**Background**

Owners of spas and small pools need to pick up leaves, grit and sand between services without connecting a hose or running the main pump. We want a handheld rechargeable vacuum that one person can guide over steps, seats and floor. We plan to sell 50,000 a year.

**Goals**

- Move at least 40 litres of water a minute with a clean filter.
- Run for 0.8 hours on a charge, at a rated input of 17 W.
- Collect leaves, small stones and sand. Hold 0.2 litres (0.25 kg) of wet coarse debris, and keep the catch when lifted out.
- Let the user see when coarse debris needs emptying, and empty everything without tools.
- Put the hand at least 450 mm from the suction end. For deeper water, accept a plain pool pole of 32 mm outside diameter.
- Roll over a soft liner without scraping it.

**Constraints**

- Assembled size within 700 x 300 x 120 mm, for the retail carton. Mass at most 1 kg, empty and dry.
- IP68 at 3 m depth, in chlorinated water up to 40 °C, with use in full sun.
- Withstand a 150 N push on the grip along the tool.
- A 6 mm rod must not reach any powered moving part, even with the filters removed.
- Stop by itself within 5 seconds of leaving the water.
- Charge within 8 hours from our existing 5 V, 1 A supply, which has a 5.5 x 2.1 mm barrel plug.
- Factory cost at most US$18, including assembly and excluding the charger and carton.

---

**Two kinds of dirt, one short tool**

Leaves would soon blind a filter fine enough for sand, so I separate them. Coarse debris stops in a clear cup ahead of the pump. Sand passes the propeller and ends in a cloth sock. The sock has about 180 cm² of cloth, where a flat filter across the cup would have about 40 cm².

The obvious layout puts cup, pump, drive and sock in one line. The sock adds about 125 mm to a tool that is already 605 mm long, and 730 mm misses the carton. I branch the sock off at 30 degrees instead. The tool works leaning 30 degrees back on its wheels, so the sock then stands upright. The main leg above the fork is free for the motor and cells.

The nozzle's inner duct has a bore of 44.8 x 24.8 mm, about 980 mm². At 40 l/min the water rises through it at 0.68 m/s, which should carry sand and light grit. A rubber flap closes the duct when the flow stops. Debris lies round the duct under a strainer with 1 mm slots. The propeller's tip gap is 1.4 mm, so a round grain that passes a slot cannot wedge there, though a flat flake still might. A silicone flap with two wings guards the sock's inlet.

**What the propeller asks**

I allow 5 kPa for strainer, passages and clean cloth. On a 35 mm disc that is 0.005 x 962 = 4.8 N of thrust. With 18 mm pitch the ideal torque is 4.8 x 18 / 2π = 14 mN m. A brushed 380-size motor gives 18 mN m at 6,000 rpm, which leaves 4 mN m for blade drag and seal friction. The controller limits the current to 3 A, where about 25 mN m is available. Without slip the blades would move 18 mm x 100 rev/s x 898 mm² = 97 l/min, so the target needs 41% of that. The first mouldings must prove it.

The motor drives the propeller directly, by a flat on its 2.3 mm shaft. An E-clip takes the thrust, and the motor's own sintered bushes carry the shaft. A magnetic coupling would do away with the rubbing seal, but it needs two magnet assemblies and separate propeller bearings. The cost limit decides for two greased lip seals in series. They will wear, and a deflector disc behind the propeller throws sand away from them. One core pin forms the seats of the seals and of the motor's pilot, so the pilot can sit only 0.025 mm off centre, against 0.15 mm of lip interference.

The runtime needs 17 x 0.8 = 13.6 Wh. A single 3.5 Ah cell holds about 13 Wh. Two 2.0 Ah cells in series hold 14.8 Wh, and at 17 / 7.4 = 2.3 A they last 0.87 hours.

**A dry capsule in warm water**

Motor, cells and board sit in an ABS capsule closed by a bulkhead with two O-rings. Water floods the body round it and takes the heat away. Shaft power is 0.018 x 628 = 11.3 W, so 5.7 W stays in the motor. A sawn aluminium extrusion leads it to the wall through two gap pads of 50 x 28 mm. The 1.6 mm ABS wall alone costs 0.0016 / (0.18 x 0.0028) = 3.2 K/W. I estimate 5 K/W in all, so the can runs about 29 K above the water, near 69 °C in a hot spa.

The pump shroud separates suction from pressure. Its skirt seals in the body below the branch opening, and its roof is a chute at 48 degrees, which still falls 18 degrees toward the branch when the tool leans. Bars in the throat and in the outlet leave no round gap of 6 mm.

Two ports face each other across the capsule. One holds the charging jack under a screwed cap. The other has a soft boot and a clear plunger over a membrane key, so no lead runs to that port. The charger gives the cells 0.5 A at up to 8.4 V, which is 4.2 W from a 5 W supply. All leads stay inside the dry space. The jack's leads have a loop, so they can be plugged in while the port fitting is still outside.

A water sensor lies at the back of the bulkhead, which is the capsule's lowest corner when the tool leans. It bars motor and charging once about 3.5 mm of water stand there and wet both its tracks; beside the shaft it would wait for 11.5 mm. The water runs off it when the tool is laid on its side to charge, so the controller stores the alarm and keeps both barred until the drive is serviced. A relief valve in the capsule's roof opens at 0.4 bar, so it stays shut in the leak test at 0.3 bar.

**Holding on, and letting go**

The handle is a 32 mm PVC tube with a 1.6 mm wall, bent by 60 degrees. A 150 N push at the far end of the grip acts 108 mm off the axis. Bending gives 150 x 108 / 1,106 = 15 MPa, and compression brings it to about 16 MPa, roughly a third of what PVC bears when cool and under half at 40 °C. A collar squeezes slotted fingers on the tube, and a plain pole fits the same 51 mm deep socket. Studs on a spring strip lock the handle as well, so it cannot drop out when the collar is loose.

Two buttons hold the nozzle. They have less axial play than the 0.8 mm gap above the strainer, so they take the push first, at 75 N each. The hollow button has 50 mm² in shear, which makes 1.5 MPa. Each spring has 0.7 mm wire and a rate of 1.31 N/mm. It presses with 7 N at rest and 12 N when the button is home. These springs and the handle's strip are spring-hard 316, since 304 and 301 may pit in chlorinated water.

If the whole push lands on the wheels, each axle bends at 75 x 3.25 / 2.65 = 92 MPa. That suits stainless steel. The polycarbonate round the axle sees about 33 MPa at the hole's mouth, which is high beside a press fit. On one wheel alone, as on a step's edge, both double: 184 MPa nears the yield of soft 316, and 66 MPa is past polycarbonate's. The axles need thicker tips in deeper seats, which aren't in the model yet.

**Moulds that do the fitting**

At 50,000 a year, moulding pays for nearly every structural piece. Body, outlet and handle socket are ASA for the sun; the nozzle is clear polycarbonate; buttons, wheels and propeller are acetal. The coarse threads of collar, cap and switch ring come out of the mould, and the small screws form their own, which saves inserts and machining. The outlet is a separate piece, because its grille would trap the core that forms the branch. It is welded on afterwards, as is the handle socket.

The drive is built first: seals and water sensor into the bulkhead, then motor, saddle, carrier, pack and board, then deflector, propeller and capsule. The shroud follows. The closed drive is tested with air at 0.3 bar and run before it slides into the body from below. Two screws in the handle's well hold it, and the port fittings are screwed on from the sides. For service the same screws release the drive, so seals and pack can be replaced. The user empties the cup by pressing both buttons, and the sock by pushing it 0.55 mm and turning it 15 degrees.

**Against the brief**

- Flow of 40 l/min: to be tested.
- Input of 17 W: met by calculation, at 7.4 V x 2.3 A. The 0.8 hours aren't shown: 0.87 hours leaves only 9% for the board, the cells' losses and ageing. If a timed run falls short, cells above 2.0 Ah must go in. In 40 °C water it is to be tested, since the controller stops the motor with the pack over 55 °C.
- Coarse debris of 0.2 litres: there are about 0.3 litres of room below the strainer, but most of it lies above the flap, so working with a full load is to be tested. Pickup of small stones, retention on lifting and the cloth's fineness for sand: to be tested.
- Visible cup, emptying without tools: met, by a clear cup, two buttons and a bayonet.
- Hand distance: met, about 510 mm to the handle's bend.
- Pole of 32 mm: met in size; grip on worn poles to be tested.
- Rolling on a liner: at the 30 degree lean two 23 mm wheels hold the nozzle's edge 1.2 mm off the floor, but about 3 degrees further back its heel touches; marking to be tested. A hand swings further than that on steps, so as drawn this is a miss. The nozzle's heel must be cut higher, and the cup's floor raised with it; how far is to be worked out, and it may cost some suction there.
- Size: met, about 605 x 250 x 95 mm before the sock's seam allowance.
- Mass: met. My first estimate is 0.7 kg, and adding up the pieces gives 0.8 kg.
- IP68 at 3 m and 40 °C: to be tested, including the can's temperature.
- Full sun and chlorine: not shown. The clear nozzle and the PVC handle need UV-stabilised grades, and the acetal and the seals a soak in warm chlorinated water.
- Push of 150 N: tube and buttons hold by calculation, but the axle joint does so only with both wheels down and must be redrawn. The axle holes, the buttons' pockets, the socket's web and its weld are to be tested.
- A 6 mm rod: met, with the largest round gap about 5.6 mm.
- Stop out of water: the controller cuts off after 3 seconds below 1 A; to be tested.
- Charging: about 4 hours at 0.5 A plus the final taper, within 8; to be tested.
- US$18: not costed; parts and assembly must be priced before release. Direct drive, a brushed motor of a common size and moulded threads serve it.

Some weak spots stay open. The lip seals wear, and water that passes them reaches lithium cells, which can short and give off gas in a closed capsule. The water sensor and the relief valve are there for that. I must still test how long the seals last in sandy water, and set a service interval from it. Sensor and valve add cost, and the valve is one more seal to test; whether it lets gas out as fast as a shorted cell makes it is to be tested too. Pressed axles can crack polycarbonate over time, so that joint needs a long soak test.

I have yet to draw the higher heel and the stronger axle joint in the model below, and I won't release the tool until both are in.

design.py (build123d, millimetres) builds the pieces and their assembly, and ends with product, the parts list, where each made piece names the folder of its shop programs. Part 1 of 3:

FILE: design.py
"""Cordless spa and pool vacuum: a Y-shaped wand with a clear dirt cup and strainer, a sealed propeller drive and a filter sock."""

import functools
import math
from bisect import bisect

from build123d import *

# Tool frame: z runs up the main axis from the mouth, +x to the back, -y to the side with the charge cap.

LEAN = 30  # main axis from upright
WALL = 2  # outer mouldings
THIN = 2  # inner mouldings
PLAY = 0.25  # a side, between mouldings that slide together
DRAFT = 0.6
FLANK, THREAD_SLACK = 30, 0.4  # of the moulded threads: flank angle and axial play
CROWN = 6  # each side of a section turns by this angle before its corner begins

# Body. Rows: height, reach to the front, to the back and to each side, front and back corner radii
RIM, RIM_ROUND, NECK, NECK_R = 75.5, 1.2, 373.5, 28.5
BODY_ROWS = [(RIM, 38.5, 44, 42.5, 19, 42), (120, 36, 43.5, 42, 19, 41.5), (165, 33, 41, 39, 19, 38.5), (210, 30.2, 37.5, 35.5, 19, 35),
             (255, 29.7, 34, 32.5, 21, 32), (300, 29.2, 31, 30.5, 25, 30), (NECK, *[NECK_R] * 5)]
BODY_STATIONS = 21
SHIELD_TIP, SHIELD_FRONT, SHIELD_BACK = (6, 214), [(-15, 155), (-19, RIM)], [(17, 160), (20, RIM)]
SHIELD_RISE = (0.25, 1)  # at the rim and at the tip
SHIELD_FLUTES, FLUTE_W = [((0, 190), (7, 171)), ((3.5, 199), (9.5, 174)), ((6.5, 206), (12, 177))], 1.2
NOTCH_W, NOTCH_H, NOTCH_R = 40, 16, 17
RAMP_ANGLE, RAMP_DEPTH = 20, 1.8  # leads each release button in behind the notch
DRAIN_X, DRAIN_Z, DRAIN_D = 22, 212, 4  # lets the water out of the upper body, on the far side
PORT_Z, BOSS_D, BOSS_TOP, BOSS_LEDGE, BOSS_HOLE, BOSS_BLEND = 290.5, 47, 34, 31.2, 39.5, 1.6

# Branch, along its own axis from where that leaves the main axis
FORK_Z, FORK_ANGLE = 92, 30
BRANCH_R, PLATFORM, BRANCH_BLEND, BRANCH_EDGE = 31.5, 116, 6, 1.4
CHEEK_L = 50  # its flat cheeks run back into the trunk
REBATE, ARCH_Z, BAY_FOOT, BAY_FRONT, BAY_W = 0.6, 203, 120, 32.5, 61  # seat of the outlet's plate, and the opening between trunk and branch, from cheek to cheek
ARCH_LEAD, ARCH_LEAD_ANGLE = 0.6, 20  # leads the bulkhead's O-ring over the bay's upper edge
OUTLET_R, OUTLET_TOP = 29.1, 130.9
GRILLE_R, GRILLE_BARS, GRILLE_PITCH, GRILLE_BAR, SPINE_W = 24.3, 6, 7, 1.6, 3  # finger guard, and seat of the sock's flap
SOCK_FLAP_D, SOCK_FLAP_T, WING_X, WING_OPEN = 52.6, 1.5, 4.5, 60
LUG_D, LUG_Z, LUG_OUT = 3.5, 124.5, 31.2
BAYONET_TURN, DETENT, SOCK_PRESS = 15, 0.4, 0.55
RING_FOOT, RING_TOP, RING_R, RING_LIP = 117, 135, 31.4, 31.8
GASKET_T, GASKET_SET, GASKET_W = 3, 2, 3.2
CUFF_R, CUFF_TOP, BEAD_Z, BEAD = 29.2, 151, 138, 0.65
HEM_BARBS, HEM_BARB = (143, 146.5), 0.25  # they bite the cloth
CLAMP_R, CLAMP_TOP = 32, 153
CLOTH, HEM_Z, SOCK_TOP = 0.5, 141, 242
SOCK_ROWS = [(154, CUFF_R, CUFF_R), (176, 27, 32), (198, 24, 37), (220, 18, 43), (SOCK_TOP, 1.5, 47)]  # height, half thickness, half width

# Nozzle
FOOT_ROW = (-3, 25.5, 16.5, 35.5, 3.5, 5)
MOUTH_Z, MOUTH_TILT, FLOOR_Z, SKIRT, HEEL_CLEAR = 3.2, 10, 8, 1.5, 1.2
SPIGOT_TOP, SLEEVE_TOP, SLEEVE_WALL = 88, 108, 1.8
DUCT_W, DUCT_L = 48, 28
CUP_WALL = 1.6  # of the duct, and of the cup at its floor
SEAT_X, SEAT_Z, SEAT_TILT = -16.5, 47.5, 12  # the flap's root, and the slant of its seat
POST_X, POST_Y, POST_D, POST_BORE, POST_WEB = -20.4, 12, 7, 4.8, 4
FLAP_T, FLAP_SET, FLAP_LAP, FLAP_DOME, EAR_D, FLAP_OPEN = 1.4, 1.15, 2, 3.5, 7, 70
RIVET_HOLE, RIVET_SHOULDER, RIVET_HEAD, RIVET_SLIT = 3, 4, 6.5, 1.2
WHEEL_X, WHEEL_Z, WHEEL_D, WHEEL_W, WHEEL_IN, WHEEL_SPOKES = -3, 7, 23, 5.5, 29.3, 8
ARCH_R, ARCH_Y = 13, 28.8
AXLE_D, AXLE_SHOULDER, AXLE_L, AXLE_HEAD, AXLE_HEAD_T, AXLE_BOSS_Y = 4, 4.8, 10.5, 6, 1.2, 22.9
HUB_W, AXLE_TIP, AXLE_HOLE = 4, 3, 2.98  # the tip's knurl bites into the hole
BRUSH_W, BRUSH_X, BRUSH_BAR, TUFTS, TUFT_D, TUFT_L = 53, -15, 2.5, 13, 3, 13
PEG_L, PEG_BARBS, PEG_BITE = 9, (2.5, 5.5), 0.3
PLUG_Z, PLUG_HEAD = 82, 7
PLUG_SLOT_L, PLUG_SLOT_W, PLUG_PASS = 4.8, 4, 5  # slots along the main axis; the sleeve's is wider, so that the barbs pass
PLUG_GRIP, PLUG_BARB, PLUG_SLIT = 4.4, 0.45, 1.6
CATCH_Z, BUTTON_D, BUTTON_FACE, BUTTON_TRAVEL = 98, 12, 42.8, 3.9
POCKET_D, POCKET_FLOOR, FLANGE_T, KEEPER_T = 15, 30.2, 1.2, 3.5
BUTTON_WALL, BUTTON_ROOF, BUTTON_CROWN = 1.6, 2.8, 1.1
SPRING_D, SPRING_WIRE, SPRING_COILS, SPRING_FREE = 8, 0.7, 4, 15
STRAINER_T, STRAINER_SKIRT, STRAINER_SLOT, STRAINER_PITCH, STRAINER_BAY = 1.6, 3, 1, 2.2, 17  # its slots are narrower than the propeller's tip gap of 1.4
STRAINER_GRID = (32, 4)  # slots in a row, and rows
STRAINER_RIBS = [(-STRAINER_BAY, 62, 4), (0, 66, 8), (STRAINER_BAY, 62, 4)]  # place, length, height; the middle one is its grip

# Pump
SLEEVE_GAP, SHROUD_WALL = 0.8, 1.2
SHROUD_FOOT, SHROUD_TOP, THROAT_R, THROAT_DRAFT = SLEEVE_TOP + STRAINER_T + SLEEVE_GAP, 196, 18.75, 0.9
CHUTE_Z, CHUTE_TILT, WEEP_X, WEEP_D = 158, 48, -29.5, 3  # steeper than the lean, so that it falls toward the branch at work too
GUARD_Z, GUARD_H, GUARD_BARS, GUARD_PITCH = 182, 5, 5, 6.5
RIM_CORD, RIM_GLAND, RIM_GROOVE, RIM_LAND = 1.5, 1.15, 2, 1  # O-rings 78 x 1.5 and 65 x 1.5 seal shroud and bulkhead in the body
STAY_Y, WELL_D = 27, 6.4
PROP_D, PROP_PITCH, BLADES, BLADE_WRAP, BLADE_T, BLADE_Z = 35, 18, 3, 80, 1.7, 191
PROP_HUB_D, PROP_NOSE, PROP_TOP, PROP_FLOAT = 9, 185.8, 199, 0.25
DEFLECTOR_D, DEFLECTOR_TOP = 22, 202.5
SHAFT_D, SHAFT_L, SHAFT_FLAT, SHAFT_PLAY = 2.3, 33, 0.5, 0.12
E_CLIP_BORE, E_CLIP_D, E_CLIP_T = 1.5, 4, 0.4  # DIN 6799; it takes the propeller's thrust
SEAL_D, SEAL_T, SEAL_LIP, NOSE_Z, NOSE_D = 7, 2.6, 0.15, 203.5, 8

# Dry capsule
BULKHEAD_Z, CAPSULE_Z, CAPSULE_TOP, CAPSULE_R, CAPSULE_WALL = 206, 208.2, 349.5, 24, 1.6
SEAL_SPIGOT_TOP, SEAL_SPIGOT_IN, GROOVE_R, GROOVE_W, GROOVES = 221.5, 20.9, 22.3, 2.7, (212.5, 217.5)  # O-rings 44 x 2
LID_SCREW_R, LID_SCREW_ANGLES, LID_BOSS_H = 29.5, (40, 130, 230, 320), 10
HANGER_X = 8  # two bosses on its roof seat the drive under the handle's well
FLAT_Y, SHOULDER_Z, FLAT_Z = 18.3, 254, 266
PORT_FACE, PORT_D, PORT_BORE, PORT_PILOT, PORT_SCREW = 26, 23.6, 15, 2, 13.3
PLATE_Z, PLATE_R, PLATE_T, PLATE_SCREW_R, PLATE_SCREW_ANGLES = 213.7, 20.3, 3, 17.5, (90, 240, 300)
MOTOR_Z = PLATE_Z + PLATE_T
MOTOR_D, MOTOR_L, PILOT_D, PILOT_L, MOTOR_HOLES, TAB_X = 27.7, 38, 10, 2.6, 17, 11  # 380-size motor face
TOWER_D, HORN_D, HORN_W, PILOT_PLAY = 10.6, 12.8, 8, 0.05  # the bulkhead's seats for the lip seals and the motor's pilot
SADDLE_Z, SADDLE_L, SADDLE_R, SADDLE_T, SPOKE_ANGLE, SADDLE_WRAP = 224, 28, 22.9, 1.2, 30, 270
GAP_PAD_L, GAP_PAD_T, GAP_PAD_ANGLE = 50, 1, 20
CELL_D, CELL_X, PACK_Y, PACK_Z, PACK_L = 19, 9.3, 5.4, 268.2, 68  # two 18650 cells in one sleeve
STRAP_L, STRAP_T, STRAP_BARB = 18, 1.3, 0.6
SENSOR_X, SENSOR_L, SENSOR_W, SENSOR_T, SENSOR_GATE = 16, 5, 8, 1, 4  # water sensor, where water gathers at the tool's lean, and the motor plate's notch for its leads
VALVE_X, VALVE_Y, VALVE_D, VALVE_L, VALVE_RIM, VALVE_RIM_T = -11, 9.5, 6, 5, 10, 2.5  # relief valve in the capsule's roof
MEMBRANE_W, MEMBRANE_T, DOME_W = 14, 0.7, 8
PAD_T, PAD_SET, LEAD_NOTCH = 3, 2.1, 11
TRAY_Y, TRAY_T, LEG_X = -5.6, 1.8, 16.6
KEEP_RIB_Z, GUIDE_Z, GUIDE_X = 305, 328, 15
BRACE_X, BRACE_Z, BRACE_L, BRACE_T, BRACE_PLAY = 13.5, 270, 5, 1.5, 0.1  # the carrier's two braces stand at the edges of the capsule's near flat
BOARD_W, BOARD_L, BOARD_T, BOARD_Y, BOARD_Z, BOARD_HOLES = 26, 58, 1.6, -9.7, 302.5, 27
# Board sockets: place across the board, end (-1 toward the motor, 0 upright under the charge port), poles, pitch, width, depth, height
SOCKETS = {"Motor": (0, -1, 2, 2.5, 7.4, 7, 6.1), "Pack": (-6, 1, 3, 2.5, 9.9, 7, 6.1), "Key": (6, 1, 4, 1.25, 8.25, 4, 4.2), "Charge": (0, 0, 2, 2, 5.9, 6, 4.5),
           "Water": (8, -1, 2, 1.25, 5.75, 4, 4.2)}
CHARGE_SOCKET_Z, PLUG_OUT, LOOP = 296.5, 2.5, 20  # a plug's grip, and the slack loop of the jack's leads
# Thread-forming screws for plastics, K30 x 10, K22 x 8 and K22 x 6: shank, length, pitch, clearance hole, boss
BIG, BIG_L, BIG_PITCH, BIG_CLEAR, BIG_BOSS = 3, 10, 1.34, 3.3, 6.4
SMALL, SMALL_L, SMALL_PITCH, SMALL_CLEAR, SMALL_BOSS = 2.2, 8, 0.98, 2.5, 5
BIG_PILOT, SMALL_PILOT, BOARD_SCREW_L = 2.4, 1.75, 6
WASHER_T = 0.5  # DIN 137 wave washers lock the motor's screws

# Bezels and what they hold, measured outward from the main axis
BEZEL_D, BEZEL_TOP, BEZEL_ROUND = 42, 42, 4
CAP_D, CAP_SEAT, CAP_TOP, KEY_L, KEY_W, KEY_DEPTH = 33, 39.5, 43, 14, 6.5, 5.5
BEZEL_FOOT = BOSS_LEDGE + 0.3  # clear of the body, so that it bears on the capsule's port alone
BEZEL_KEY_W, BEZEL_KEY_R, BEZEL_KEY_L = 4, 20.6, 2.2  # keys in the boss take the cap's torque
WELL_BORE, WELL_TOP, WELL_FLOOR, WELL_WALL, PANEL_HOLE = 18, 37.2, 30.5, 1.8, 8.2
CAP_THREAD, CAP_LEAD, CAP_TOOTH, RIDGE_Z, RIDGE_WRAP = 30.4, 8, 1.2, 35.7, 140  # two starts
CAP_LUG_W, CAP_FLUTE_W = 13, 2
CAP_FOOT, CAP_RING_Z, CAP_GROOVE, CAP_GROOVE_W = 33.2, 35.2, 15.8, 2  # O-ring 15.5 x 1.5
FACE_GROOVE, FACE_GROOVE_T, DISH_FLOOR = (17.6, 21.7), 1.15, 29  # O-rings 18 x 1.5
BUSH_D, NUT_AF, NUT_T = 8, 10, 2  # M8 x 1 panel bush
BOOT_D, BOOT_T, BOOT_FLANGE, BOOT_SET = 13.6, 1, 2, 1.55
PLUNGER_D, PLUNGER_TOP, PLUNGER_HEAD, PLUNGER_STROKE, SWITCH_TRAVEL = 4, 38, 10, 1.5, 0.5

# Handle
FLANGE_D, FLANGE_FOOT, FLANGE_TOP = 63, 371, 376
TUBE_D, TUBE_WALL, TUBE_FOOT, BEND_Z, BEND_ANGLE, BEND_R, ARM_L = 32, 1.6, 360, 515.5, 60, 32, 131
NECK_THREAD, NECK_PITCH, THREAD_TOP, COLLET_TOP, FINGERS = 51, 4, 398, 411, 6
NECK_WALL, NECK_TOOTH, THREAD_FOOT, NECK_TURNS, NUT_TURNS = 3, 1, 379.5, 4, 2
CONE_FOOT, CONE_R = 404, (19.6, 17.8)
COLLAR_D, COLLAR_FOOT, COLLAR_TOP, COLLAR_ROUND = 56, 377, 414.5, 5
COLLAR_RIBS, COLLAR_RIB_R, COLLAR_RIB_H, COLLAR_RIB_TOP = 12, 4, 1.3, 400
RELEASE_Z, STUD_D, STUD_HOLE, STUD_OUT = 438, 7, 7.3, 2.2
LOCK_Z, CLIP_TOP, CLIP_W, CLIP_T, CLIP_FREE, LATCH_SWING = 391.5, 479, 9, 0.8, 8, 3.5
CLIP_SPLAY = 1.5  # of each leg, so that the bow stands clear of the tube and the feet alone bear on it
STEM_D, STEM_BORE, STAKE_D, STAKE_T = 4, 2, 5.6, 0.8
GRIP_FROM, GRIP_L, GRIP_D, GRIP_WAIST, GRIP_SWELLS = 19, 106, 44, 42, 7
GRIP_BORE = 30  # before it is stretched
END_D, END_T, END_SKIRT, END_L = 40, 2.5, 6, 12  # its shank


def draft(height):
    return abs(height) * math.tan(math.radians(DRAFT))


def polar(r, angle):
    return r * math.cos(math.radians(angle)), r * math.sin(math.radians(angle))


def profile(*corners, plane=Plane.XZ):
    """A closed sketch through (a, b) corners; a third number rounds that corner."""
    with BuildSketch(plane) as sketch:
        Polygon(*[c[:2] for c in corners], align=None)
        for a, b, r in (c for c in corners if len(c) == 3):
            fillet(sketch.vertices().sort_by_distance((a, b, 0))[0], r)
    return sketch.sketch


def pin(d, root, tip, mode=Mode.ADD):
    """A boss or cored hole along Z, d across at its root, narrowing to its tip by the draft."""
    radii = (d / 2, d / 2 - draft(tip - root))
    with Locations((0, 0, (root + tip) / 2)):
        Cone(*(radii if tip > root else radii[::-1]), abs(tip - root), mode=mode)


def rod(d, low, high, mode=Mode.ADD):
    with Locations((0, 0, (low + high) / 2)):
        Cylinder(d / 2, abs(high - low), mode=mode)


def hole(d, low, high):
    rod(d, low, high, Mode.SUBTRACT)


def rib(length, thickness, root, tip, mode=Mode.ADD):
    """A drafted rib along X that stands along Z."""
    with BuildPart(mode=Mode.PRIVATE) as blade:
        with BuildSketch(Plane.XY.offset(root)):
            Rectangle(length, thickness)
        with BuildSketch(Plane.XY.offset(tip)):
            Rectangle(length - 2 * draft(tip - root), thickness - 2 * draft(tip - root))
        loft()
    add(blade.part, mode=mode)


def tooth(pitch_r, z, width, *radii):
    """Corners of a thread's section between two radii, the root first; it is that wide on the pitch radius, and its crest is drafted."""
    slope = math.copysign(math.tan(math.radians(FLANK)), radii[0] - radii[1])
    root, crest = ((r, width / 2 + (r - pitch_r) * slope) for r in radii)
    return [(root[0], z - root[1]), (crest[0] + 0.1 * slope, z - crest[1] - 0.1 * slope ** 2), (crest[0], z + crest[1]), (root[0], z + root[1])]


def helix(corners, lead, first, last):
    """Carries a section, given as it lies on +X, along a right-handed helix from one angle to another."""
    r, z = corners[0]
    with BuildPart() as turn:
        sweep(profile(*corners), Edge.make_helix(lead, lead * (last - first) / 360, r, center=(0, 0, z)), is_frenet=True)
    return Pos(0, 0, lead * first / 360) * Rot(0, 0, first) * turn.part


def sides(z, x=0):
    """Two places at that height whose Z points out to the near and to the far side."""
    return [Pos(x, 0, z) * Rot(90, 0, 0), Pos(x, 0, z) * Rot(0, 0, 180) * Rot(90, 0, 0)]


def outline(z, front, back, half, r_front, r_back, inset=0):
    """A section of eight tangent arcs: four crowned sides and their corners."""
    front, back, half, r_front, r_back = (v - inset for v in (front, back, half, r_front, r_back))
    c, n = polar(1, CROWN)
    corners = (r_front + r_back) * (c - n)
    side = (front + back - corners - (2 * half - corners) * (1 - c) / n) / (2 * n - 2 * (1 - c) ** 2 / n)
    nose, tail = ((half - r * (c - n) - side * (1 - c)) / n for r in (r_front, r_back))
    turns = [quarter + way * CROWN for quarter in range(0, 361, 90) for way in (-1, 1)]
    start, arcs = Vector(back - tail, 0, z) + polar(tail, -CROWN), []
    for r, a, b in zip((tail, r_back, side, r_front, nose, r_front, side, r_back), turns, turns[1:]):
        centre = start - polar(r, a)
        arcs.append(Edge.make_three_point_arc(start, centre + polar(r, (a + b) / 2), centre + polar(r, b)))
        start = centre + polar(r, b)
    return Face(Wire(arcs))


def body_row(z):
    """The body's sizes at any height, on curves that pass through its rows and never overshoot them."""
    rates = [[(v - u) / (b[0] - a[0]) for u, v in zip(a[1:], b[1:])] for a, b in zip(BODY_ROWS, BODY_ROWS[1:])]
    slopes = [rates[0], *([2 * p * q / (p + q) if p * q > 0 else 0 for p, q in zip(a, b)] for a, b in zip(rates, rates[1:])), rates[-1]]
    k = min(max(bisect([row[0] for row in BODY_ROWS], z) - 1, 0), len(rates) - 1)
    h = BODY_ROWS[k + 1][0] - BODY_ROWS[k][0]
    t = (z - BODY_ROWS[k][0]) / h
    return [(1 + 2 * t) * (1 - t) ** 2 * a + t * (1 - t) ** 2 * h * p + t * t * (3 - 2 * t) * b + t * t * (t - 1) * h * q
            for a, b, p, q in zip(BODY_ROWS[k][1:], BODY_ROWS[k + 1][1:], slopes[k], slopes[k + 1])]


def section(z, inset=0, like=None):
    """The body's section at height z, or that of another height laid there."""
    return outline(z, *body_row(z if like is None else like), inset)


def rim_groove(z):
    """The groove at that height for an O-ring that bears on the body's wall."""
    with BuildPart() as groove:
        extrude(section(z - RIM_GROOVE / 2, 0, z), RIM_GROOVE, dir=(0, 0, 1))
        extrude(section(z - RIM_GROOVE / 2, WALL + RIM_GLAND, z), RIM_GROOVE, dir=(0, 0, 1), mode=Mode.SUBTRACT)
    return groove.part


def steps(low, high, count):
    return [low + (high - low) * k / (count - 1) for k in range(count)]


def deck(z, inset=0):
    """The branch's D-shaped section: round in front, with flat cheeks."""
    r = BRANCH_R - inset
    with BuildSketch(Plane.XY.offset(z)) as sketch:
        with BuildLine():
            ThreePointArc((0, r), (-r, 0), (0, -r))
            Polyline((0, -r), (CHEEK_L, -r), (CHEEK_L, r), (0, r))
        make_face()
    return sketch.sketch


FORK = Pos(0, 0, FORK_Z) * Rot(0, -FORK_ANGLE, 0)
# The tool leans on its wheels, and the sock stands upright.
TOOL = Pos(0, 0, WHEEL_D / 2 - (Rot(0, LEAN, 0) * Pos(WHEEL_X, 0, WHEEL_Z)).position.Z) * Rot(0, LEAN, 0)
LINER = WALL + PLAY  # inset of what slides into the body


# ---------------------------------------------------------------- body

@functools.cache
def body_skin():
    """The body's outside as one solid, with the openings that the mould's halves form."""
    with BuildPart() as branch:
        loft([deck(z, draft(PLATFORM - z)) for z in (0, PLATFORM)])
        fillet(branch.edges().group_by(Axis.Z)[-1], BRANCH_EDGE)
        split(bisect_by=Plane(FORK.inverse() * Plane.XY.offset(RIM + 5).location))
        split(bisect_by=Plane(FORK.inverse() * Plane.YZ.location), keep=Keep.BOTTOM)
    with BuildPart() as shield:
        loft([section(z, -rise) for z, rise in zip(steps(RIM, SHIELD_TIP[1] + 2, 11), steps(*SHIELD_RISE, 11))])
        with BuildSketch(Plane.XZ):
            with BuildLine():
                Spline(SHIELD_TIP, *SHIELD_FRONT)
                Spline(SHIELD_TIP, *SHIELD_BACK)
                Polyline(SHIELD_FRONT[-1], (0, RIM - 5), SHIELD_BACK[-1])
            make_face()
            for a, b in SHIELD_FLUTES:
                SlotCenterPoint(Vector(a) / 2 + Vector(b) / 2, b, FLUTE_W, mode=Mode.SUBTRACT)
        extrude(amount=60, both=True, mode=Mode.INTERSECT)
    with BuildPart() as skin:
        trunk = loft([section(z) for z in steps(RIM, NECK, BODY_STATIONS)])
        add(FORK * branch.part)
        crease = new_edges(trunk, FORK * branch.part, combined=skin.part)
        fillet([e for e in crease if (FORK.inverse() * Pos(e @ 0.5)).position.Z < PLATFORM - BRANCH_EDGE], BRANCH_BLEND)
        with Locations(*sides(PORT_Z)):
            pin(BOSS_D + 2 * draft(BOSS_TOP - 10), 10, BOSS_TOP)
        fillet([e for e in skin.edges(Select.NEW) if abs(e.center().Z - PORT_Z) < BOSS_D], BOSS_BLEND)
        fillet(skin.edges().filter_by(Plane.XY).group_by(Axis.Z)[0], RIM_ROUND)
        add(shield.part)
        fillet([e for e in skin.edges().filter_by(GeomType.CIRCLE) if abs(e.radius - BOSS_D / 2) < 0.01 and abs(abs(e.center().Y) - BOSS_TOP) < 0.01], 1.2)
        with Locations(*sides(PORT_Z)):
            pin(BOSS_HOLE, BOSS_TOP, 10, Mode.SUBTRACT)
            hole(BEZEL_D + 0.3, BOSS_LEDGE, BOSS_TOP)
            with Locations(Rot(0, 0, 90)):
                rib(2 * BEZEL_KEY_R + 0.4, BEZEL_KEY_W + 0.2, BOSS_LEDGE, PORT_FACE, Mode.SUBTRACT)
        with Locations(sides(DRAIN_Z, DRAIN_X)[1]):
            pin(DRAIN_D, 35, 15, Mode.SUBTRACT)
        with Locations(*sides(CATCH_Z)):
            hole(BUTTON_D + 2 * PLAY, 30, 50)
        notch = profile((-NOTCH_W / 2, RIM), (0, RIM - 5), (NOTCH_W / 2, RIM), (0, RIM + NOTCH_H, NOTCH_R))
        extrude(notch, 60, both=True, mode=Mode.SUBTRACT)
    return skin.part


def bay(low, high):
    """The long core's shoulder toward the branch, between two heights."""
    with BuildPart() as shoulder:
        for z in (low, high):
            with BuildSketch(Plane.XY.offset(z)):
                with Locations((-BAY_FRONT / 2, 0)):
                    RectangleRounded(BAY_FRONT - 2 * draft(z - BAY_FOOT), BAY_W - 2 * draft(z - BAY_FOOT), 8)
        loft()
    return shoulder.part


@functools.cache
def trunk_room():
    """The trunk's hollow, with the bay that opens it to the branch, the lead-in above that, and the ramps for the release buttons."""
    arch = RIM + NOTCH_H + NOTCH_R - NOTCH_R * math.hypot(NOTCH_W / 2, NOTCH_H) / (NOTCH_W / 2)
    lip = WALL - RAMP_DEPTH
    rows = [(RIM, lip - draft(arch - RIM)), (arch, lip), (arch + 3 / math.tan(math.radians(RAMP_ANGLE)), lip + 3)]
    with BuildPart() as ramps:  # they follow the wall's curve
        loft([section(z, inset, arch) for z, inset in rows], ruled=True)
        Box(BUTTON_D + 2 * PLAY, 100, 2 * NECK, mode=Mode.INTERSECT)
    with BuildPart() as lead_in:
        end = ARCH_Z + 2 * ARCH_LEAD / math.tan(math.radians(ARCH_LEAD_ANGLE))
        loft([section(ARCH_Z, WALL - ARCH_LEAD), section(end, WALL + ARCH_LEAD, ARCH_Z)])
        add(bay(ARCH_Z, end), mode=Mode.INTERSECT)
    with BuildPart() as room:
        loft([section(z, WALL) for z in steps(RIM, NECK, BODY_STATIONS)])
        add(bay(BAY_FOOT, ARCH_Z))
        add(lead_in.part)
        add(ramps.part)
    return room.part


def trunk_shadow(play=0):
    """What the trunk hides from a core that comes down along the main axis."""
    with BuildPart() as shadow:
        loft([section(z, -0.2 - play + draft(1) * (z - ARCH_Z), ARCH_Z) for z in (RIM, ARCH_Z + 30)])
    return shadow.part


@functools.cache
def branch_room(past=5):
    """Below the bay the trunk keeps its wall, on which the shroud seals."""
    with BuildPart() as room:
        loft([FORK * deck(z, WALL + draft(PLATFORM - z)) for z in (10, PLATFORM)])
        add(FORK * extrude(deck(PLATFORM - WALL, WALL - REBATE), WALL + past, dir=(0, 0, 1), mode=Mode.PRIVATE))
        split(bisect_by=Plane.YZ.offset(-5), keep=Keep.BOTTOM)
        split(bisect_by=Plane.XY.offset(RIM + 1))
        add(trunk_shadow(), mode=Mode.SUBTRACT)
        loft([section(z, -0.1) for z in (RIM, BAY_FOOT)], mode=Mode.SUBTRACT)
    return room.part


def make_body():
    with BuildPart() as body:
        add(body_skin())
        add(trunk_room(), mode=Mode.SUBTRACT)
        add(branch_room(), mode=Mode.SUBTRACT)
    return body.part


SOCK_RIVETS = [(0, -1.5 * GRILLE_PITCH), (0, 1.5 * GRILLE_PITCH)]


def make_outlet():
    """Plate, grille and spigot that close the branch; a piece of its own so that the branch's core draws"""
    foot = PLATFORM - WALL
    with BuildPart() as outlet:
        extrude(deck(foot, WALL - REBATE + 0.1), WALL, dir=(0, 0, 1))
        add(FORK.inverse() * trunk_shadow(0.1), mode=Mode.SUBTRACT)
        top = OUTLET_R - draft(OUTLET_TOP - PLATFORM)
        revolve(profile((0, PLATFORM), (OUTLET_R, PLATFORM), (top, OUTLET_TOP - 0.4), (top - 0.4, OUTLET_TOP), (0, OUTLET_TOP)), Axis.Z)
        with Locations(*sides(LUG_Z)):
            rod(LUG_D, OUTLET_R - 1, LUG_OUT)
        pin(2 * (OUTLET_R - THIN), OUTLET_TOP, PLATFORM, Mode.SUBTRACT)
        with BuildSketch(Plane.XY.offset(foot)):
            Circle(GRILLE_R)
            with GridLocations(0, GRILLE_PITCH, 1, GRILLE_BARS):
                Rectangle(2 * OUTLET_R, GRILLE_BAR, mode=Mode.SUBTRACT)
        extrude(amount=WALL, mode=Mode.SUBTRACT)
        with Locations(Rot(0, 0, 90)):
            rib(2 * OUTLET_R - 4, SPINE_W, PLATFORM, PLATFORM - POST_WEB)
        with Locations(*SOCK_RIVETS):
            pin(POST_D, PLATFORM, PLATFORM - POST_WEB)
            hole(RIVET_HOLE, PLATFORM - POST_WEB, PLATFORM)
    return outlet.part


def make_sock_flap():
    """Its two wings lift with the flow, and fall shut under the sock's catch"""
    with BuildPart() as flap:
        with BuildSketch():
            Circle(SOCK_FLAP_D / 2)
            with Locations(*SOCK_RIVETS):
                Circle(RIVET_SHOULDER / 2, mode=Mode.SUBTRACT)
        extrude(amount=SOCK_FLAP_T)
    return flap.part


# ---------------------------------------------------------------- sock

BAYONET_BORE = OUTLET_R + 0.2
RING_SHOULDER = OUTLET_TOP + GASKET_SET


def bayonet_slot(side, depth=8):
    """A hooked slot, with a detent that the lug passes when the gasket is pressed."""
    reach, w = polar(RING_R - 1, BAYONET_TURN / 2)[1], LUG_D / 2 + 0.35
    low, high = LUG_Z - LUG_D / 2, LUG_Z + w + DETENT
    with BuildPart() as slot:
        hook = profile((reach - w - 0.6, RING_FOOT), (reach + w + 0.6, RING_FOOT), (reach + w, RING_FOOT + 0.8), (reach + w, high, w), (-reach - w, high, w - 0.2), (-reach - w, low, w - 0.2),
                       (-reach + 0.6, low), (-reach + w, low + DETENT), (reach - w, low + DETENT, 0.8), (reach - w, RING_FOOT + 0.8), plane=Plane(side).offset(OUTLET_R - 2))
        extrude(hook, depth, dir=Plane(side).z_dir)
    return slot.part


def make_bayonet_ring():
    barbs = [(CUFF_R - draft(z - BEAD_Z) + out, z + up) for z in HEM_BARBS for out, up in ((0, 0), (HEM_BARB, 0), (0, 1.2))]
    with BuildPart() as ring:
        revolve(profile((BAYONET_BORE + draft(RING_SHOULDER - RING_FOOT) + 0.4, RING_FOOT), (RING_LIP, RING_FOOT), (RING_LIP, RING_FOOT + 1.5), (RING_R, RING_FOOT + 2),
                        (RING_R - draft(RING_TOP - RING_FOOT), RING_TOP), (CUFF_R, RING_TOP), (CUFF_R, BEAD_Z), (CUFF_R + BEAD, BEAD_Z), (CUFF_R + BEAD, BEAD_Z + 0.5),
                        (CUFF_R, BEAD_Z + 2.2), *barbs, (CUFF_R - draft(CUFF_TOP - BEAD_Z), CUFF_TOP, 0.6), (CUFF_R - THIN - draft(CUFF_TOP - RING_SHOULDER), CUFF_TOP),
                        (CUFF_R - THIN, RING_SHOULDER), (BAYONET_BORE, RING_SHOULDER),
                        (BAYONET_BORE + draft(RING_SHOULDER - RING_FOOT), RING_FOOT + 0.6)), Axis.Z)
        for side in sides(0):
            add(bayonet_slot(side), mode=Mode.SUBTRACT)
    return ring.part


def make_sock_gasket():
    with BuildPart() as gasket:
        with BuildSketch():
            Circle(BAYONET_BORE - 0.1)
            Circle(BAYONET_BORE - 0.1 - GASKET_W, mode=Mode.SUBTRACT)
        extrude(amount=GASKET_T)
    return gasket.part


def make_sock_ring():
    """Snaps under the bayonet ring's bead and squeezes the hem."""
    grip, foot = CUFF_R + CLOTH - 0.22, RING_TOP + 0.1
    with BuildPart() as ring:
        revolve(profile((CUFF_R + BEAD + 0.1, foot), (CLAMP_R, foot), (CLAMP_R - draft(CLAMP_TOP - foot), CLAMP_TOP, 0.8), (grip + 0.3, CLAMP_TOP), (grip, CUFF_TOP - 1), (grip + 0.1, HEM_Z),
                        (CUFF_R + BEAD + 0.2, BEAD_Z - 0.1), (CUFF_R + 0.1, BEAD_Z - 0.1), (CUFF_R + 0.15, BEAD_Z - 0.8)), Axis.Z)
    return ring.part


def sock_form(out=0, hem=HEM_Z, below=6):
    """Half of the filled sock, grown by out, and carried on a little below its seam."""
    def half(z, a, b):
        with BuildSketch(Plane.XY.offset(z)) as sketch:
            with BuildLine():
                EllipticalCenterArc((0, 0), a + out, b + out, start_angle=-90, arc_size=180)
                Polyline((0, b + out), (-below, b + out), (-below, -b - out), (0, -b - out))
            make_face()
        return sketch.sketch
    with BuildPart() as form:
        loft([half(*row) for row in SOCK_ROWS[:-1]] + [half(SOCK_TOP + out, SOCK_ROWS[-1][1] - 0.6 * out, SOCK_ROWS[-1][2])])
        extrude(half(*SOCK_ROWS[0]), SOCK_ROWS[0][0] - hem, dir=(0, 0, -1))
    return form.part


def make_sock_panel():
    """One of the two cloth panels of the flat-sewn bag; without its seam allowance"""
    with BuildPart() as panel:
        add(sock_form(CLOTH))
        add(sock_form(0, HEM_Z - 1, 7), mode=Mode.SUBTRACT)
        split(bisect_by=Plane.YZ.offset(0.02))
    return panel.part


# ---------------------------------------------------------------- nozzle

SPIGOT_INSET = LINER + SLEEVE_WALL + 0.15
SPIGOT_ROW = (RIM, *(v - SPIGOT_INSET - draft(SPIGOT_TOP - RIM) for v in body_row(SPIGOT_TOP)))
SEAT = Plane(Pos(SEAT_X, 0, SEAT_Z) * Rot(0, -SEAT_TILT, 0))
POSTS = [(POST_X, -POST_Y), (POST_X, POST_Y)]
DUCT_TOP = SEAT_Z + 10


def nozzle_section(z, inset=0):
    t = (z - FOOT_ROW[0]) / (RIM - FOOT_ROW[0])
    return outline(*(a + (b - a) * t for a, b in zip(FOOT_ROW, SPIGOT_ROW)), inset)


def duct_section(z, inset=0):
    grow = 2 * (draft(DUCT_TOP - z) - inset)
    with BuildSketch(Plane.XY.offset(z)) as sketch:
        SlotOverall(DUCT_W + grow, DUCT_L + grow, rotation=90)
    return sketch.sketch


def wheel_arches(r, y, slant, flare=0.8):
    """Both wheel arches from y outward, open toward the mouth; their backs lean by slant, and their feet spread by flare."""
    with BuildPart() as arches:
        for side in sides(WHEEL_Z, WHEEL_X):
            with BuildSketch(Plane(side * Pos(0, 0, y) * Rot(slant, 0, 0))):
                with BuildLine():
                    x, z = polar(r, 3)
                    ThreePointArc((x, z), (0, r), (-x, z))
                    Polyline((-x, z), (-x - flare, -r - 2), (x + flare, -r - 2), (x, z))
                make_face()
            extrude(amount=15)
    return arches.part


def plug_slot(width, low, high):
    """Takes a rim plug's two blades, and keeps them edge-on to the pull on the nozzle."""
    with BuildPart() as slot:
        with BuildSketch(Plane.XY.offset(low)):
            RectangleRounded(width, PLUG_SLOT_L, 0.3)
        extrude(amount=high - low)
    return slot.part


def make_nozzle():
    floor = FLOOR_Z + THIN
    with BuildPart() as duct:
        loft([duct_section(z) for z in (FLOOR_Z, DUCT_TOP)])
        split(bisect_by=SEAT, keep=Keep.BOTTOM)
        with Locations(*POSTS):
            pin(POST_D + 2 * draft(SEAT_Z - FLOOR_Z), FLOOR_Z, SEAT_Z)
            with Locations((4.5, 0)):
                rib(7, 3, FLOOR_Z, SEAT_Z)
            with Locations((-4, 0)):
                rib(7, 4, FLOOR_Z, floor + 12)
    with BuildPart() as chamber:
        loft([nozzle_section(floor, CUP_WALL), nozzle_section(RIM, THIN), section(SPIGOT_TOP, SPIGOT_INSET + THIN)], ruled=True)
        add(wheel_arches(ARCH_R + THIN, ARCH_Y - THIN, DRAFT), mode=Mode.SUBTRACT)
        add(duct.part, mode=Mode.SUBTRACT)
    with BuildPart() as mouth:
        loft([outline(*FOOT_ROW, SKIRT), outline(FLOOR_Z, *FOOT_ROW[1:], SKIRT + draft(FLOOR_Z - FOOT_ROW[0]))])
        add(wheel_arches(ARCH_R + THIN, ARCH_Y - THIN, -DRAFT, -0.2), mode=Mode.SUBTRACT)
        with BuildSketch(*[Plane(side).offset(AXLE_BOSS_Y) for side in sides(WHEEL_Z + AXLE_TIP, WHEEL_X)]):  # bosses for the axles
            SlotCenterToCenter(2 * AXLE_TIP, 2 * AXLE_TIP + 1, rotation=90)
        extrude(amount=ARCH_Y - AXLE_BOSS_Y, mode=Mode.SUBTRACT)
    with BuildPart() as nozzle:
        loft([outline(*FOOT_ROW), outline(*SPIGOT_ROW), section(SPIGOT_TOP, SPIGOT_INSET)], ruled=True)
        add(chamber.part, mode=Mode.SUBTRACT)
        add(mouth.part, mode=Mode.SUBTRACT)
        loft([duct_section(z, CUP_WALL) for z in (FLOOR_Z, DUCT_TOP)], mode=Mode.SUBTRACT)
        add(wheel_arches(ARCH_R, ARCH_Y, DRAFT), mode=Mode.SUBTRACT)
        split(bisect_by=Plane(Pos(0, 0, MOUTH_Z) * Rot(0, -MOUTH_TILT, 0)))
        split(bisect_by=Plane(TOOL.inverse() * Pos(0, 0, HEEL_CLEAR)))
        with Locations(*POSTS):
            hole(RIVET_HOLE, SEAT_Z - POST_WEB, SEAT_Z)
            pin(POST_BORE, FLOOR_Z, SEAT_Z - POST_WEB, Mode.SUBTRACT)
        with Locations(*sides(WHEEL_Z, WHEEL_X)):
            hole(AXLE_HOLE, AXLE_BOSS_Y - 0.05, ARCH_Y + 1)
        with Locations(*sides(PLUG_Z)):
            add(plug_slot(PLUG_SLOT_W, 30, 45), mode=Mode.SUBTRACT)
    return nozzle.part


def make_flap():
    """Domed check flap; its origin is the middle of its root."""
    slant = Plane(Rot(0, -SEAT_TILT, 0))
    middle = -SEAT_X / math.cos(math.radians(SEAT_TILT))

    def dome(z, shrink):
        with BuildSketch(slant.offset(z)) as sketch:
            with Locations((middle, 0)):
                SlotOverall(DUCT_W - 2 * shrink, DUCT_L - 2 * shrink, rotation=90)
        return sketch.sketch
    with BuildPart() as flap:
        extrude(dome(0, -FLAP_LAP), FLAP_T)
        loft([dome(FLAP_T, 1.5), dome(FLAP_T + 0.7 * FLAP_DOME, 6), dome(FLAP_T + FLAP_DOME, 11)])
        loft([dome(0, 2.5), dome(0.7 * FLAP_DOME, 6.5), dome(FLAP_DOME, 11)], mode=Mode.SUBTRACT)
        x, z = polar(3.5, SEAT_TILT)
        for _, y in POSTS:
            neck = profile((POST_X - SEAT_X, 0), (0, 0), (x, z), (x, z + FLAP_T), (0, FLAP_T), (POST_X - SEAT_X, FLAP_T), plane=Plane.XZ.offset(-y))
            extrude(neck, EAR_D / 2, both=True)
        with Locations(*[(x - SEAT_X, y) for x, y in POSTS]):
            rod(EAR_D, 0, FLAP_T)
            hole(RIVET_SHOULDER, 0, FLAP_T)
    return flap.part


def snap_rivet(bore, shoulder_d, shoulder_l, grip, head, slit):
    """Split, with a barb on each leg; its origin is under the head."""
    r, tip = bore / 2 - 0.1, -grip - 2
    with BuildPart() as rivet:
        revolve(profile((0, tip), (r, tip), (r + PLUG_BARB, -grip - 0.4), (r + PLUG_BARB, -grip), (r, -grip), (r, -shoulder_l),
                        (shoulder_d / 2 - 0.1, -shoulder_l), (shoulder_d / 2 - 0.1, 0), (0, 0)), Axis.Z)
        Box(2 * r - 0.4, head, -2 * tip, mode=Mode.INTERSECT)
        Box(head, slit, -2 * tip, mode=Mode.SUBTRACT)
        revolve(profile((0, 0), (head / 2, 0), (head / 2, 1.6, 1.2), (0, 1.6)), Axis.Z)
    return rivet.part


def make_flap_rivet():
    """Its shoulder limits the squeeze on the flap's ear."""
    return snap_rivet(RIVET_HOLE, RIVET_SHOULDER, FLAP_SET - 0.15, FLAP_SET + POST_WEB, RIVET_HEAD, RIVET_SLIT)


def make_rim_plug():
    """Pins the sleeve to the nozzle. Its two barbed blades bend flatwise to snap in, and bear the load edge-on; its origin is under the head."""
    back, face, tip = PLUG_SLIT / 2, PLUG_SLOT_W / 2 - 0.1, -PLUG_GRIP - 2
    with BuildPart() as plug:
        blade = profile((back, 0), (face, 0), (face, -PLUG_GRIP), (face + PLUG_BARB, -PLUG_GRIP), (face + PLUG_BARB, -PLUG_GRIP - 0.4), (face - 0.1, tip), (back + 0.2, tip),
                        (back, -PLUG_GRIP), plane=Plane.YZ)
        extrude(blade, PLUG_SLOT_L / 2 - 0.1, both=True)
        mirror(about=Plane.XZ)
        revolve(profile((0, 0), (PLUG_HEAD / 2, 0), (PLUG_HEAD / 2, 1.6, 1.2), (0, 1.6)), Axis.Z)
    return plug.part


def make_wheel():
    r, web = WHEEL_D / 2, 3.6
    with BuildPart() as wheel:
        revolve(profile((AXLE_D / 2 + 0.15, 0), (r, 0, 0.8), (r, WHEEL_W, 0.8), (r - 1.8, WHEEL_W), (r - 2, web, 0.5), (AXLE_HEAD / 2 + 1.8, web, 0.5), (AXLE_HEAD / 2 + 1.6, WHEEL_W),
                        (AXLE_HEAD / 2 + 0.4, WHEEL_W), (AXLE_HEAD / 2 + 0.3, HUB_W), (AXLE_D / 2 + 0.15, HUB_W)), Axis.Z)
        with PolarLocations(7, WHEEL_SPOKES):
            rib(6.4, 1.6, web, WHEEL_W - 0.7)
    return wheel.part


def make_wheel_axle():
    """Its origin is under the head; the shoulder sets the wheel's end play, and the tip is knurled."""
    tip = AXLE_TIP / 2
    with BuildPart() as axle:
        revolve(profile((0, -AXLE_L), (tip - 0.3, -AXLE_L), (tip, -AXLE_L + 0.5), (tip, -AXLE_SHOULDER), (AXLE_D / 2, -AXLE_SHOULDER), (AXLE_D / 2, 0),
                        (AXLE_HEAD / 2, 0), (AXLE_HEAD / 2, AXLE_HEAD_T, 0.5), (0, AXLE_HEAD_T)), Axis.Z)
    return axle.part


def make_brush():
    """A bar of soft tufts whose two barbed pegs plug into the nozzle's posts; its origin is on the bar's back."""
    front, back, r = POST_X - 2.4, BRUSH_X + 1.8, POST_BORE / 2 - 0.1
    barbs = [(r + out, z + up) for z in PEG_BARBS for out, up in ((0, 0), (PEG_BITE, 0), (0, 2))]
    with BuildPart() as peg:
        revolve(profile((0, -BRUSH_BAR), (r + 0.7, -BRUSH_BAR), (r + 0.7, 0), (r, 0), *barbs, (r - 0.4, PEG_L), (0, PEG_L)), Axis.Z)
    with BuildPart() as brush:
        with BuildSketch():
            with Locations(((front + back) / 2, 0)):
                RectangleRounded(back - front, BRUSH_W, 1.5)
        extrude(amount=-BRUSH_BAR)
        with Locations((BRUSH_X, 0)), GridLocations(0, (BRUSH_W - TUFT_D - 0.6) / (TUFTS - 1), 1, TUFTS):
            pin(TUFT_D, -BRUSH_BAR, -BRUSH_BAR - TUFT_L)
        with Locations(*POSTS):
            add(peg.part)
    return brush.part


KEEPER_Y = POCKET_FLOOR + BUTTON_TRAVEL + FLANGE_T
PLUG_SEAT = body_row(PLUG_Z)[2] - LINER - 0.4
SPRING_FITTED = BUTTON_FACE - BUTTON_ROOF - POCKET_FLOOR
SLEEVE_BORE = LINER + SLEEVE_WALL + 0.8  # inset above the nozzle's spigot


def make_nozzle_sleeve():
    """The white band on the nozzle, with a pocket for each release button."""
    socket, upper = LINER + SLEEVE_WALL, SLEEVE_BORE
    ridge = POCKET_FLOOR - THIN
    with BuildPart() as pockets:
        with Locations(*sides(CATCH_Z)):
            rod(POCKET_D + 3.4, ridge, 45)
        backs = [(ridge + 0.3, CATCH_Z - 10), (ridge, CATCH_Z), (ridge + 0.3, CATCH_Z + 10)]
        extrude(profile(*backs, *[(-y, z) for y, z in backs[::-1]], plane=Plane.YZ), POCKET_D, both=True, mode=Mode.SUBTRACT)
    with BuildPart() as room:
        loft([section(RIM, socket - 0.3, SPIGOT_TOP), section(SPIGOT_TOP, socket)])
        loft([section(z, upper - draft(z - CATCH_Z), SLEEVE_TOP) for z in (SPIGOT_TOP, CATCH_Z, SLEEVE_TOP)], ruled=True)
        add(pockets.part, mode=Mode.SUBTRACT)
    with BuildPart() as sleeve:
        loft([section(z, LINER) for z in (RIM, SLEEVE_TOP)])
        add(room.part, mode=Mode.SUBTRACT)
        with Locations(*sides(CATCH_Z)):
            pin(POCKET_D - 0.3, KEEPER_Y, POCKET_FLOOR, Mode.SUBTRACT)
            hole(POCKET_D + 0.8, KEEPER_Y, 45)
            rod(SPRING_D - 2 * SPRING_WIRE - 0.5, POCKET_FLOOR, POCKET_FLOOR + 1.2)
        with Locations(*sides(PLUG_Z)):
            add(plug_slot(PLUG_PASS, 30, 45), mode=Mode.SUBTRACT)
            hole(PLUG_HEAD + 0.4, PLUG_SEAT, 45)
    return sleeve.part


def make_strainer():
    """Lid of the dirt cup: leaves and stones stay under it, and only sand and silt go on to the pump. It lifts off once the nozzle is out"""
    top, foot, skirt = SLEEVE_TOP + STRAINER_T, SLEEVE_TOP - STRAINER_SKIRT, SLEEVE_BORE + 0.15
    with BuildSketch() as slots:
        with Locations((3.5, 0)), GridLocations(STRAINER_PITCH, STRAINER_BAY, *STRAINER_GRID):
            Rectangle(STRAINER_SLOT, STRAINER_BAY - 2)
        add(section(0, skirt + SHROUD_WALL + 0.5, SLEEVE_TOP), mode=Mode.INTERSECT)
    with BuildPart() as strainer:
        loft([section(foot, skirt + 0.4, SLEEVE_TOP), section(SLEEVE_TOP, skirt)])
        loft([section(foot, skirt + SHROUD_WALL, SLEEVE_TOP), section(SLEEVE_TOP, skirt + SHROUD_WALL + 0.1)], mode=Mode.SUBTRACT)
        with Locations((0, 0, SLEEVE_TOP)):  # clears the buttons' pockets
            Box(POCKET_D + 2, 100, 2 * STRAINER_SKIRT, mode=Mode.SUBTRACT)
        extrude(section(SLEEVE_TOP, LINER + 0.1, top), STRAINER_T, dir=(0, 0, 1))
        extrude([Pos(0, 0, SLEEVE_TOP) * slot for slot in slots.faces() if slot.area > 4 * STRAINER_SLOT], STRAINER_T, dir=(0, 0, 1), mode=Mode.SUBTRACT)
        for y, length, height in STRAINER_RIBS:
            with Locations((2, y)):
                rib(length, 1.4, top, top + height)
    return strainer.part


def make_release_button():
    """Its origin is on the back of its flange; the crown rides up the body's ramp, and the straight side latches."""
    r, top = BUTTON_D / 2, BUTTON_FACE - KEEPER_Y + FLANGE_T
    flange, inner, flat = POCKET_D / 2 - 0.5, r - BUTTON_WALL, r - BUTTON_CROWN / math.tan(math.radians(RAMP_ANGLE))
    with BuildPart() as button:
        revolve(profile((inner + 0.1, 0), (flange, 0), (flange, FLANGE_T), (r, FLANGE_T), (r - draft(top), top - BUTTON_CROWN, 0.3), (flat, top, 8), (0, top),
                        (0, top - BUTTON_ROOF), (inner, top - BUTTON_ROOF, 0.4)), Axis.Z)
    return button.part


def make_button_keeper():
    r = (POCKET_D + 0.7) / 2
    with BuildPart() as keeper:
        revolve(profile((BUTTON_D / 2 + 0.2, 0), (r - 0.3, 0), (r, 0.4), (r, KEEPER_T), (BUTTON_D / 2 + 0.2, KEEPER_T)), Axis.Z)
    return keeper.part


def make_catch_spring():
    with BuildPart() as spring:
        rod(SPRING_D, 0, SPRING_FITTED)
        hole(SPRING_D - 2 * SPRING_WIRE, 0, SPRING_FITTED)
    return spring.part


# ---------------------------------------------------------------- pump

STAYS = [(0, -STAY_Y), (0, STAY_Y)]
LID_SCREWS = [polar(LID_SCREW_R, a) for a in LID_SCREW_ANGLES]
PLATE_SCREWS = [polar(PLATE_SCREW_R, a) for a in PLATE_SCREW_ANGLES]
LEGS = [(-LEG_X, TRAY_Y), (LEG_X, TRAY_Y)]
MOTOR_SCREWS = [(-MOTOR_HOLES / 2, 0), (MOTOR_HOLES / 2, 0)]
SEAL_ROOF = MOTOR_Z - PILOT_L - 0.1  # the motor's pilot shuts the seals in
SEAL_Z = SEAL_ROOF - 2 * SEAL_T
SHROUD_RING_Z, BULKHEAD_RING_Z = SHROUD_FOOT + RIM_LAND + RIM_GROOVE / 2, CAPSULE_Z - RIM_LAND - RIM_GROOVE / 2
GAP_PAD_WRAP = math.degrees(GAP_PAD_L / SADDLE_R)
CHUTE = Plane(Pos(0, 0, CHUTE_Z) * Rot(0, -CHUTE_TILT, 0))


def throat(r, narrow, wide, mode=Mode.ADD):
    """A cone of the pump's throat, with that radius at its narrow end."""
    revolve(profile((0, narrow), (r, narrow), (r + abs(wide - narrow) * math.tan(math.radians(THROAT_DRAFT)), wide), (0, wide)), Axis.Z, mode=mode)


def shroud_room():
    """The suction side, up to the finger guard in the throat, and the wells of both screws."""
    heights = steps(SHROUD_FOOT, ARCH_Z, 7)
    walls = [SHROUD_WALL + more for more in (0.65, 0.6, 0.3, 0, 0, 0, 0)]  # thicker behind the groove
    with BuildPart() as room:
        loft([section(z, LINER + wall) for z, wall in zip(heights, walls)])
        split(bisect_by=CHUTE.offset(-SHROUD_WALL), keep=Keep.BOTTOM)
        throat(THROAT_R, GUARD_Z, BAY_FOOT)
        with Locations(*STAYS):
            pin(WELL_D + 0.6, CHUTE_Z - 10, SHROUD_TOP - THIN)
        with Locations((WEEP_X, 0)):
            rod(WEEP_D, BAY_FOOT - 2, BAY_FOOT + 7)
        with Locations(Rot(0, 0, 90)), GridLocations(0, GUARD_PITCH, 1, GUARD_BARS):
            rib(2 * THROAT_R + 2, SHROUD_WALL, GUARD_Z, GUARD_Z - GUARD_H, Mode.SUBTRACT)
    return room.part

def make_pump_shroud():
    """Parts suction from pressure. Its skirt lines the body and seals below the bay; its roof is a chute into the branch, with a weep hole at the foot."""
    with BuildPart() as shroud:
        loft([section(z, LINER) for z in steps(SHROUD_FOOT, ARCH_Z, 7)])
        split(bisect_by=CHUTE, keep=Keep.BOTTOM)
        throat(THROAT_R + SHROUD_WALL, SHROUD_TOP, BAY_FOOT)
        with Locations(*STAYS):
            pin(WELL_D + 0.6 + 2 * SHROUD_WALL, CHUTE_Z - 10, SHROUD_TOP)
        with Locations(*[Pos(0, y * 0.8) * Rot(0, 0, 90) for _, y in STAYS]):
            rib(5, 2.6, CHUTE_Z - 5, SHROUD_TOP)
        add(shroud_room(), mode=Mode.SUBTRACT)
        throat(THROAT_R, GUARD_Z, SHROUD_TOP, Mode.SUBTRACT)
        with Locations(*STAYS):
            hole(BIG_CLEAR, SHROUD_TOP - THIN, SHROUD_TOP)
        add(rim_groove(SHROUD_RING_Z), mode=Mode.SUBTRACT)
    return shroud.part


def d_hole(low, high):
    """Slips over the motor's shaft; the flat drives it."""
    with BuildSketch(Plane.XY.offset(low)) as sketch:
        Circle((SHAFT_D + SHAFT_PLAY) / 2)
        with Locations((SHAFT_D - SHAFT_FLAT + SHAFT_PLAY / 2, 0)):
            Rectangle(SHAFT_D, SHAFT_D, mode=Mode.SUBTRACT)
    extrude(sketch.sketch, high - low, mode=Mode.SUBTRACT)
    with Locations((0, 0, high - 0.5)):
        Cone(SHAFT_D / 2 - SHAFT_FLAT, SHAFT_D / 2 + 0.4, 1, mode=Mode.SUBTRACT)


def blade_plane(angle):
    """The radial plane of a right-handed blade, its origin on the axis at the blade's mid-thickness."""
    return Plane(Pos(0, 0, BLADE_Z + PROP_PITCH * angle / 360) * Rot(0, 0, angle) * Plane.XZ.location)


def make_propeller():
    hub, tip = PROP_HUB_D / 2, PROP_D / 2
    with BuildPart() as blade:
        shape = [(0.72, 0.6), (0.93, 0.85), (1, 1), (1, 1), (0.99, 0.95), (0.95, 0.8), (0.85, 0.6)]  # share of the radius and of the thickness, from the leading edge
        loft([profile((hub - 1.5, -BLADE_T * t / 2 - 0.2), (tip * r, -BLADE_T * t / 2), (tip * r, BLADE_T * t / 2), (hub - 1.5, BLADE_T * t / 2 + 0.2), plane=blade_plane(a))
              for a, (r, t) in zip(steps(-BLADE_WRAP / 2, BLADE_WRAP / 2, len(shape)), shape)])
    with BuildPart() as propeller:
        revolve(profile((0, PROP_NOSE), (hub, PROP_NOSE, 1.2), (hub - draft(PROP_TOP - PROP_NOSE), PROP_TOP), (0, PROP_TOP)), Axis.Z)
        with PolarLocations(0, BLADES):
            add(blade.part)
        d_hole(PROP_NOSE, PROP_TOP)
    return propeller.part


def make_deflector():
    """Turns behind the propeller and throws sand outward, away from the seals."""
    r = DEFLECTOR_D / 2
    with BuildPart() as deflector:
        revolve(profile((0, PROP_TOP), (PROP_HUB_D / 2, PROP_TOP), (r, DEFLECTOR_TOP - 1.2), (r, DEFLECTOR_TOP), (0, DEFLECTOR_TOP)), Axis.Z)
        d_hole(PROP_TOP, DEFLECTOR_TOP)
    return deflector.part


def make_bulkhead():
    """One core pin forms the seats of both lip seals and of the motor's pilot, so that the shaft runs true in the lips."""
    def land(z):
        return CAPSULE_R - 0.15 - draft(z - CAPSULE_Z), z
    top, half, band = SEAL_SPIGOT_TOP, GROOVE_W / 2, CAPSULE_Z - RIM_GROOVE - 2 * RIM_LAND
    seat, pilot, horn = SEAL_D / 2, (PILOT_D + PILOT_PLAY) / 2, MOTOR_Z - 0.3
    grooves = [p for z in GROOVES for p in (land(z - half), (GROOVE_R, z - half), (GROOVE_R, z + half), land(z + half))]
    with BuildPart() as bulkhead:
        extrude(section(band, LINER, CAPSULE_Z), CAPSULE_Z - band, dir=(0, 0, 1))
        loft([section(band, LINER + 2.2, CAPSULE_Z), section(BULKHEAD_Z, LINER + 2.5, CAPSULE_Z)], mode=Mode.SUBTRACT)
        add(rim_groove(BULKHEAD_RING_Z), mode=Mode.SUBTRACT)
        revolve(profile((SEAL_SPIGOT_IN - 2 * draft(top - CAPSULE_Z), CAPSULE_Z), land(CAPSULE_Z), *grooves, land(top - 1), (CAPSULE_R - 0.9, top), (SEAL_SPIGOT_IN, top)), Axis.Z)
        pin(NOSE_D, BULKHEAD_Z, NOSE_Z)
        pin(TOWER_D, CAPSULE_Z, SEAL_ROOF)
        with BuildPart():  # two horns reach up between the motor's screws
            pin(HORN_D, CAPSULE_Z, horn)
            rib(HORN_W, 2 * HORN_D, CAPSULE_Z, horn, Mode.INTERSECT)
        revolve(profile((0, NOSE_Z), (SHAFT_D / 2 + 0.3, NOSE_Z), (SHAFT_D / 2 + 0.4, SEAL_Z), (seat - draft(2 * SEAL_T), SEAL_Z), (seat, SEAL_ROOF - 0.6), (seat + 0.3, SEAL_ROOF),
                        (pilot, SEAL_ROOF), (pilot, horn - 0.5), (pilot + 0.3, horn), (0, horn)), Axis.Z, mode=Mode.SUBTRACT)
        for angle in PLATE_SCREW_ANGLES:
            with Locations(Rot(0, 0, angle) * Pos(PLATE_SCREW_R, 0)):
                pin(SMALL_BOSS, CAPSULE_Z, PLATE_Z)
                with Locations((2.5, 0)):
                    rib(3, 3, CAPSULE_Z, PLATE_Z)
                pin(SMALL_PILOT + 0.05, PLATE_Z, CAPSULE_Z - 0.3, Mode.SUBTRACT)
        with Locations(*STAYS):
            pin(BIG_BOSS, BULKHEAD_Z, SHROUD_TOP)
            pin(BIG_PILOT + 0.1, SHROUD_TOP, BULKHEAD_Z - 0.5, Mode.SUBTRACT)
        with Locations(*LID_SCREWS):
            hole(BIG_CLEAR, BULKHEAD_Z, CAPSULE_Z)
    return bulkhead.part


def make_motor_plate():
    """Only clamps the motor down: it floats on its screws, and the bulkhead's horns centre the motor."""
    with BuildPart() as plate:
        with BuildSketch():
            Circle(PLATE_R)
            RectangleRounded(TOWER_D + 0.5, HORN_D + 0.8, 2.5, mode=Mode.SUBTRACT)
            with Locations(*MOTOR_SCREWS, *PLATE_SCREWS):
                Circle(1.4, mode=Mode.SUBTRACT)
            with Locations((0, -PLATE_R)):  # lets the water sensor's leads pass
                Rectangle(SENSOR_GATE, 8, mode=Mode.SUBTRACT)
            with Locations(*LEGS):
                Circle(SMALL_CLEAR / 2, mode=Mode.SUBTRACT)
        extrude(amount=PLATE_T)
    return plate.part


def saddle_section():
    """Half a sleeve for the motor's can, and two spokes to a shell that follows the capsule's wall."""
    inner, outer = MOTOR_D / 2 + 0.08 + SADDLE_T / 2, SADDLE_R - SADDLE_T / 2
    with BuildSketch() as sketch:
        for r, wrap in ((inner, 180), (outer, SADDLE_WRAP)):
            with BuildLine(mode=Mode.PRIVATE) as arc:
                CenterArc((0, 0), r, 90 - wrap / 2, wrap)
            SlotArc(arc.edge(), SADDLE_T)
        with PolarLocations((inner + outer) / 2, 2, SPOKE_ANGLE, 180 - 2 * SPOKE_ANGLE, endpoint=True):
            Rectangle(outer - inner, 1.5 * SADDLE_T)
        fillet([v for v in sketch.vertices() if any((Vector(v) - polar(r, a)).length < 1.5 * SADDLE_T for r in (inner, outer) for a in (SPOKE_ANGLE, 180 - SPOKE_ANGLE))], 0.6)
    return sketch.sketch


def make_heat_saddle():
    """Leads the motor's 5.7 W through two gap pads to the capsule's wall, which the water cools: 5 K/W in all."""
    with BuildPart() as saddle:
        extrude(saddle_section(), SADDLE_L, dir=(0, 0, 1))
    return saddle.part


# ---------------------------------------------------------------- capsule

SHELVES = (PACK_Z - PAD_SET, PACK_Z + PACK_L + PAD_SET)
BOARD_SCREWS = (BOARD_Z - BOARD_HOLES / 2, BOARD_Z + BOARD_HOLES / 2)
PORT_SCREWS = [(0, -PORT_SCREW), (0, PORT_SCREW)]
HANGERS = [(-HANGER_X, 0), (HANGER_X, 0)]
HANGER_TOP = TUBE_FOOT - THIN
TRAY_HALF = CELL_X + CELL_D / 2 + STRAP_BARB + 0.1  # the strap's barbs pass the pack
STRAP_EARS = [PORT_Z + way * (STRAP_L / 2 + 2.2) for way in (-1, 1)]
MEMBRANE_Y = PACK_Y + CELL_D / 2 + STRAP_T
DOME_TOP = MEMBRANE_Y + MEMBRANE_T + SWITCH_TRAVEL
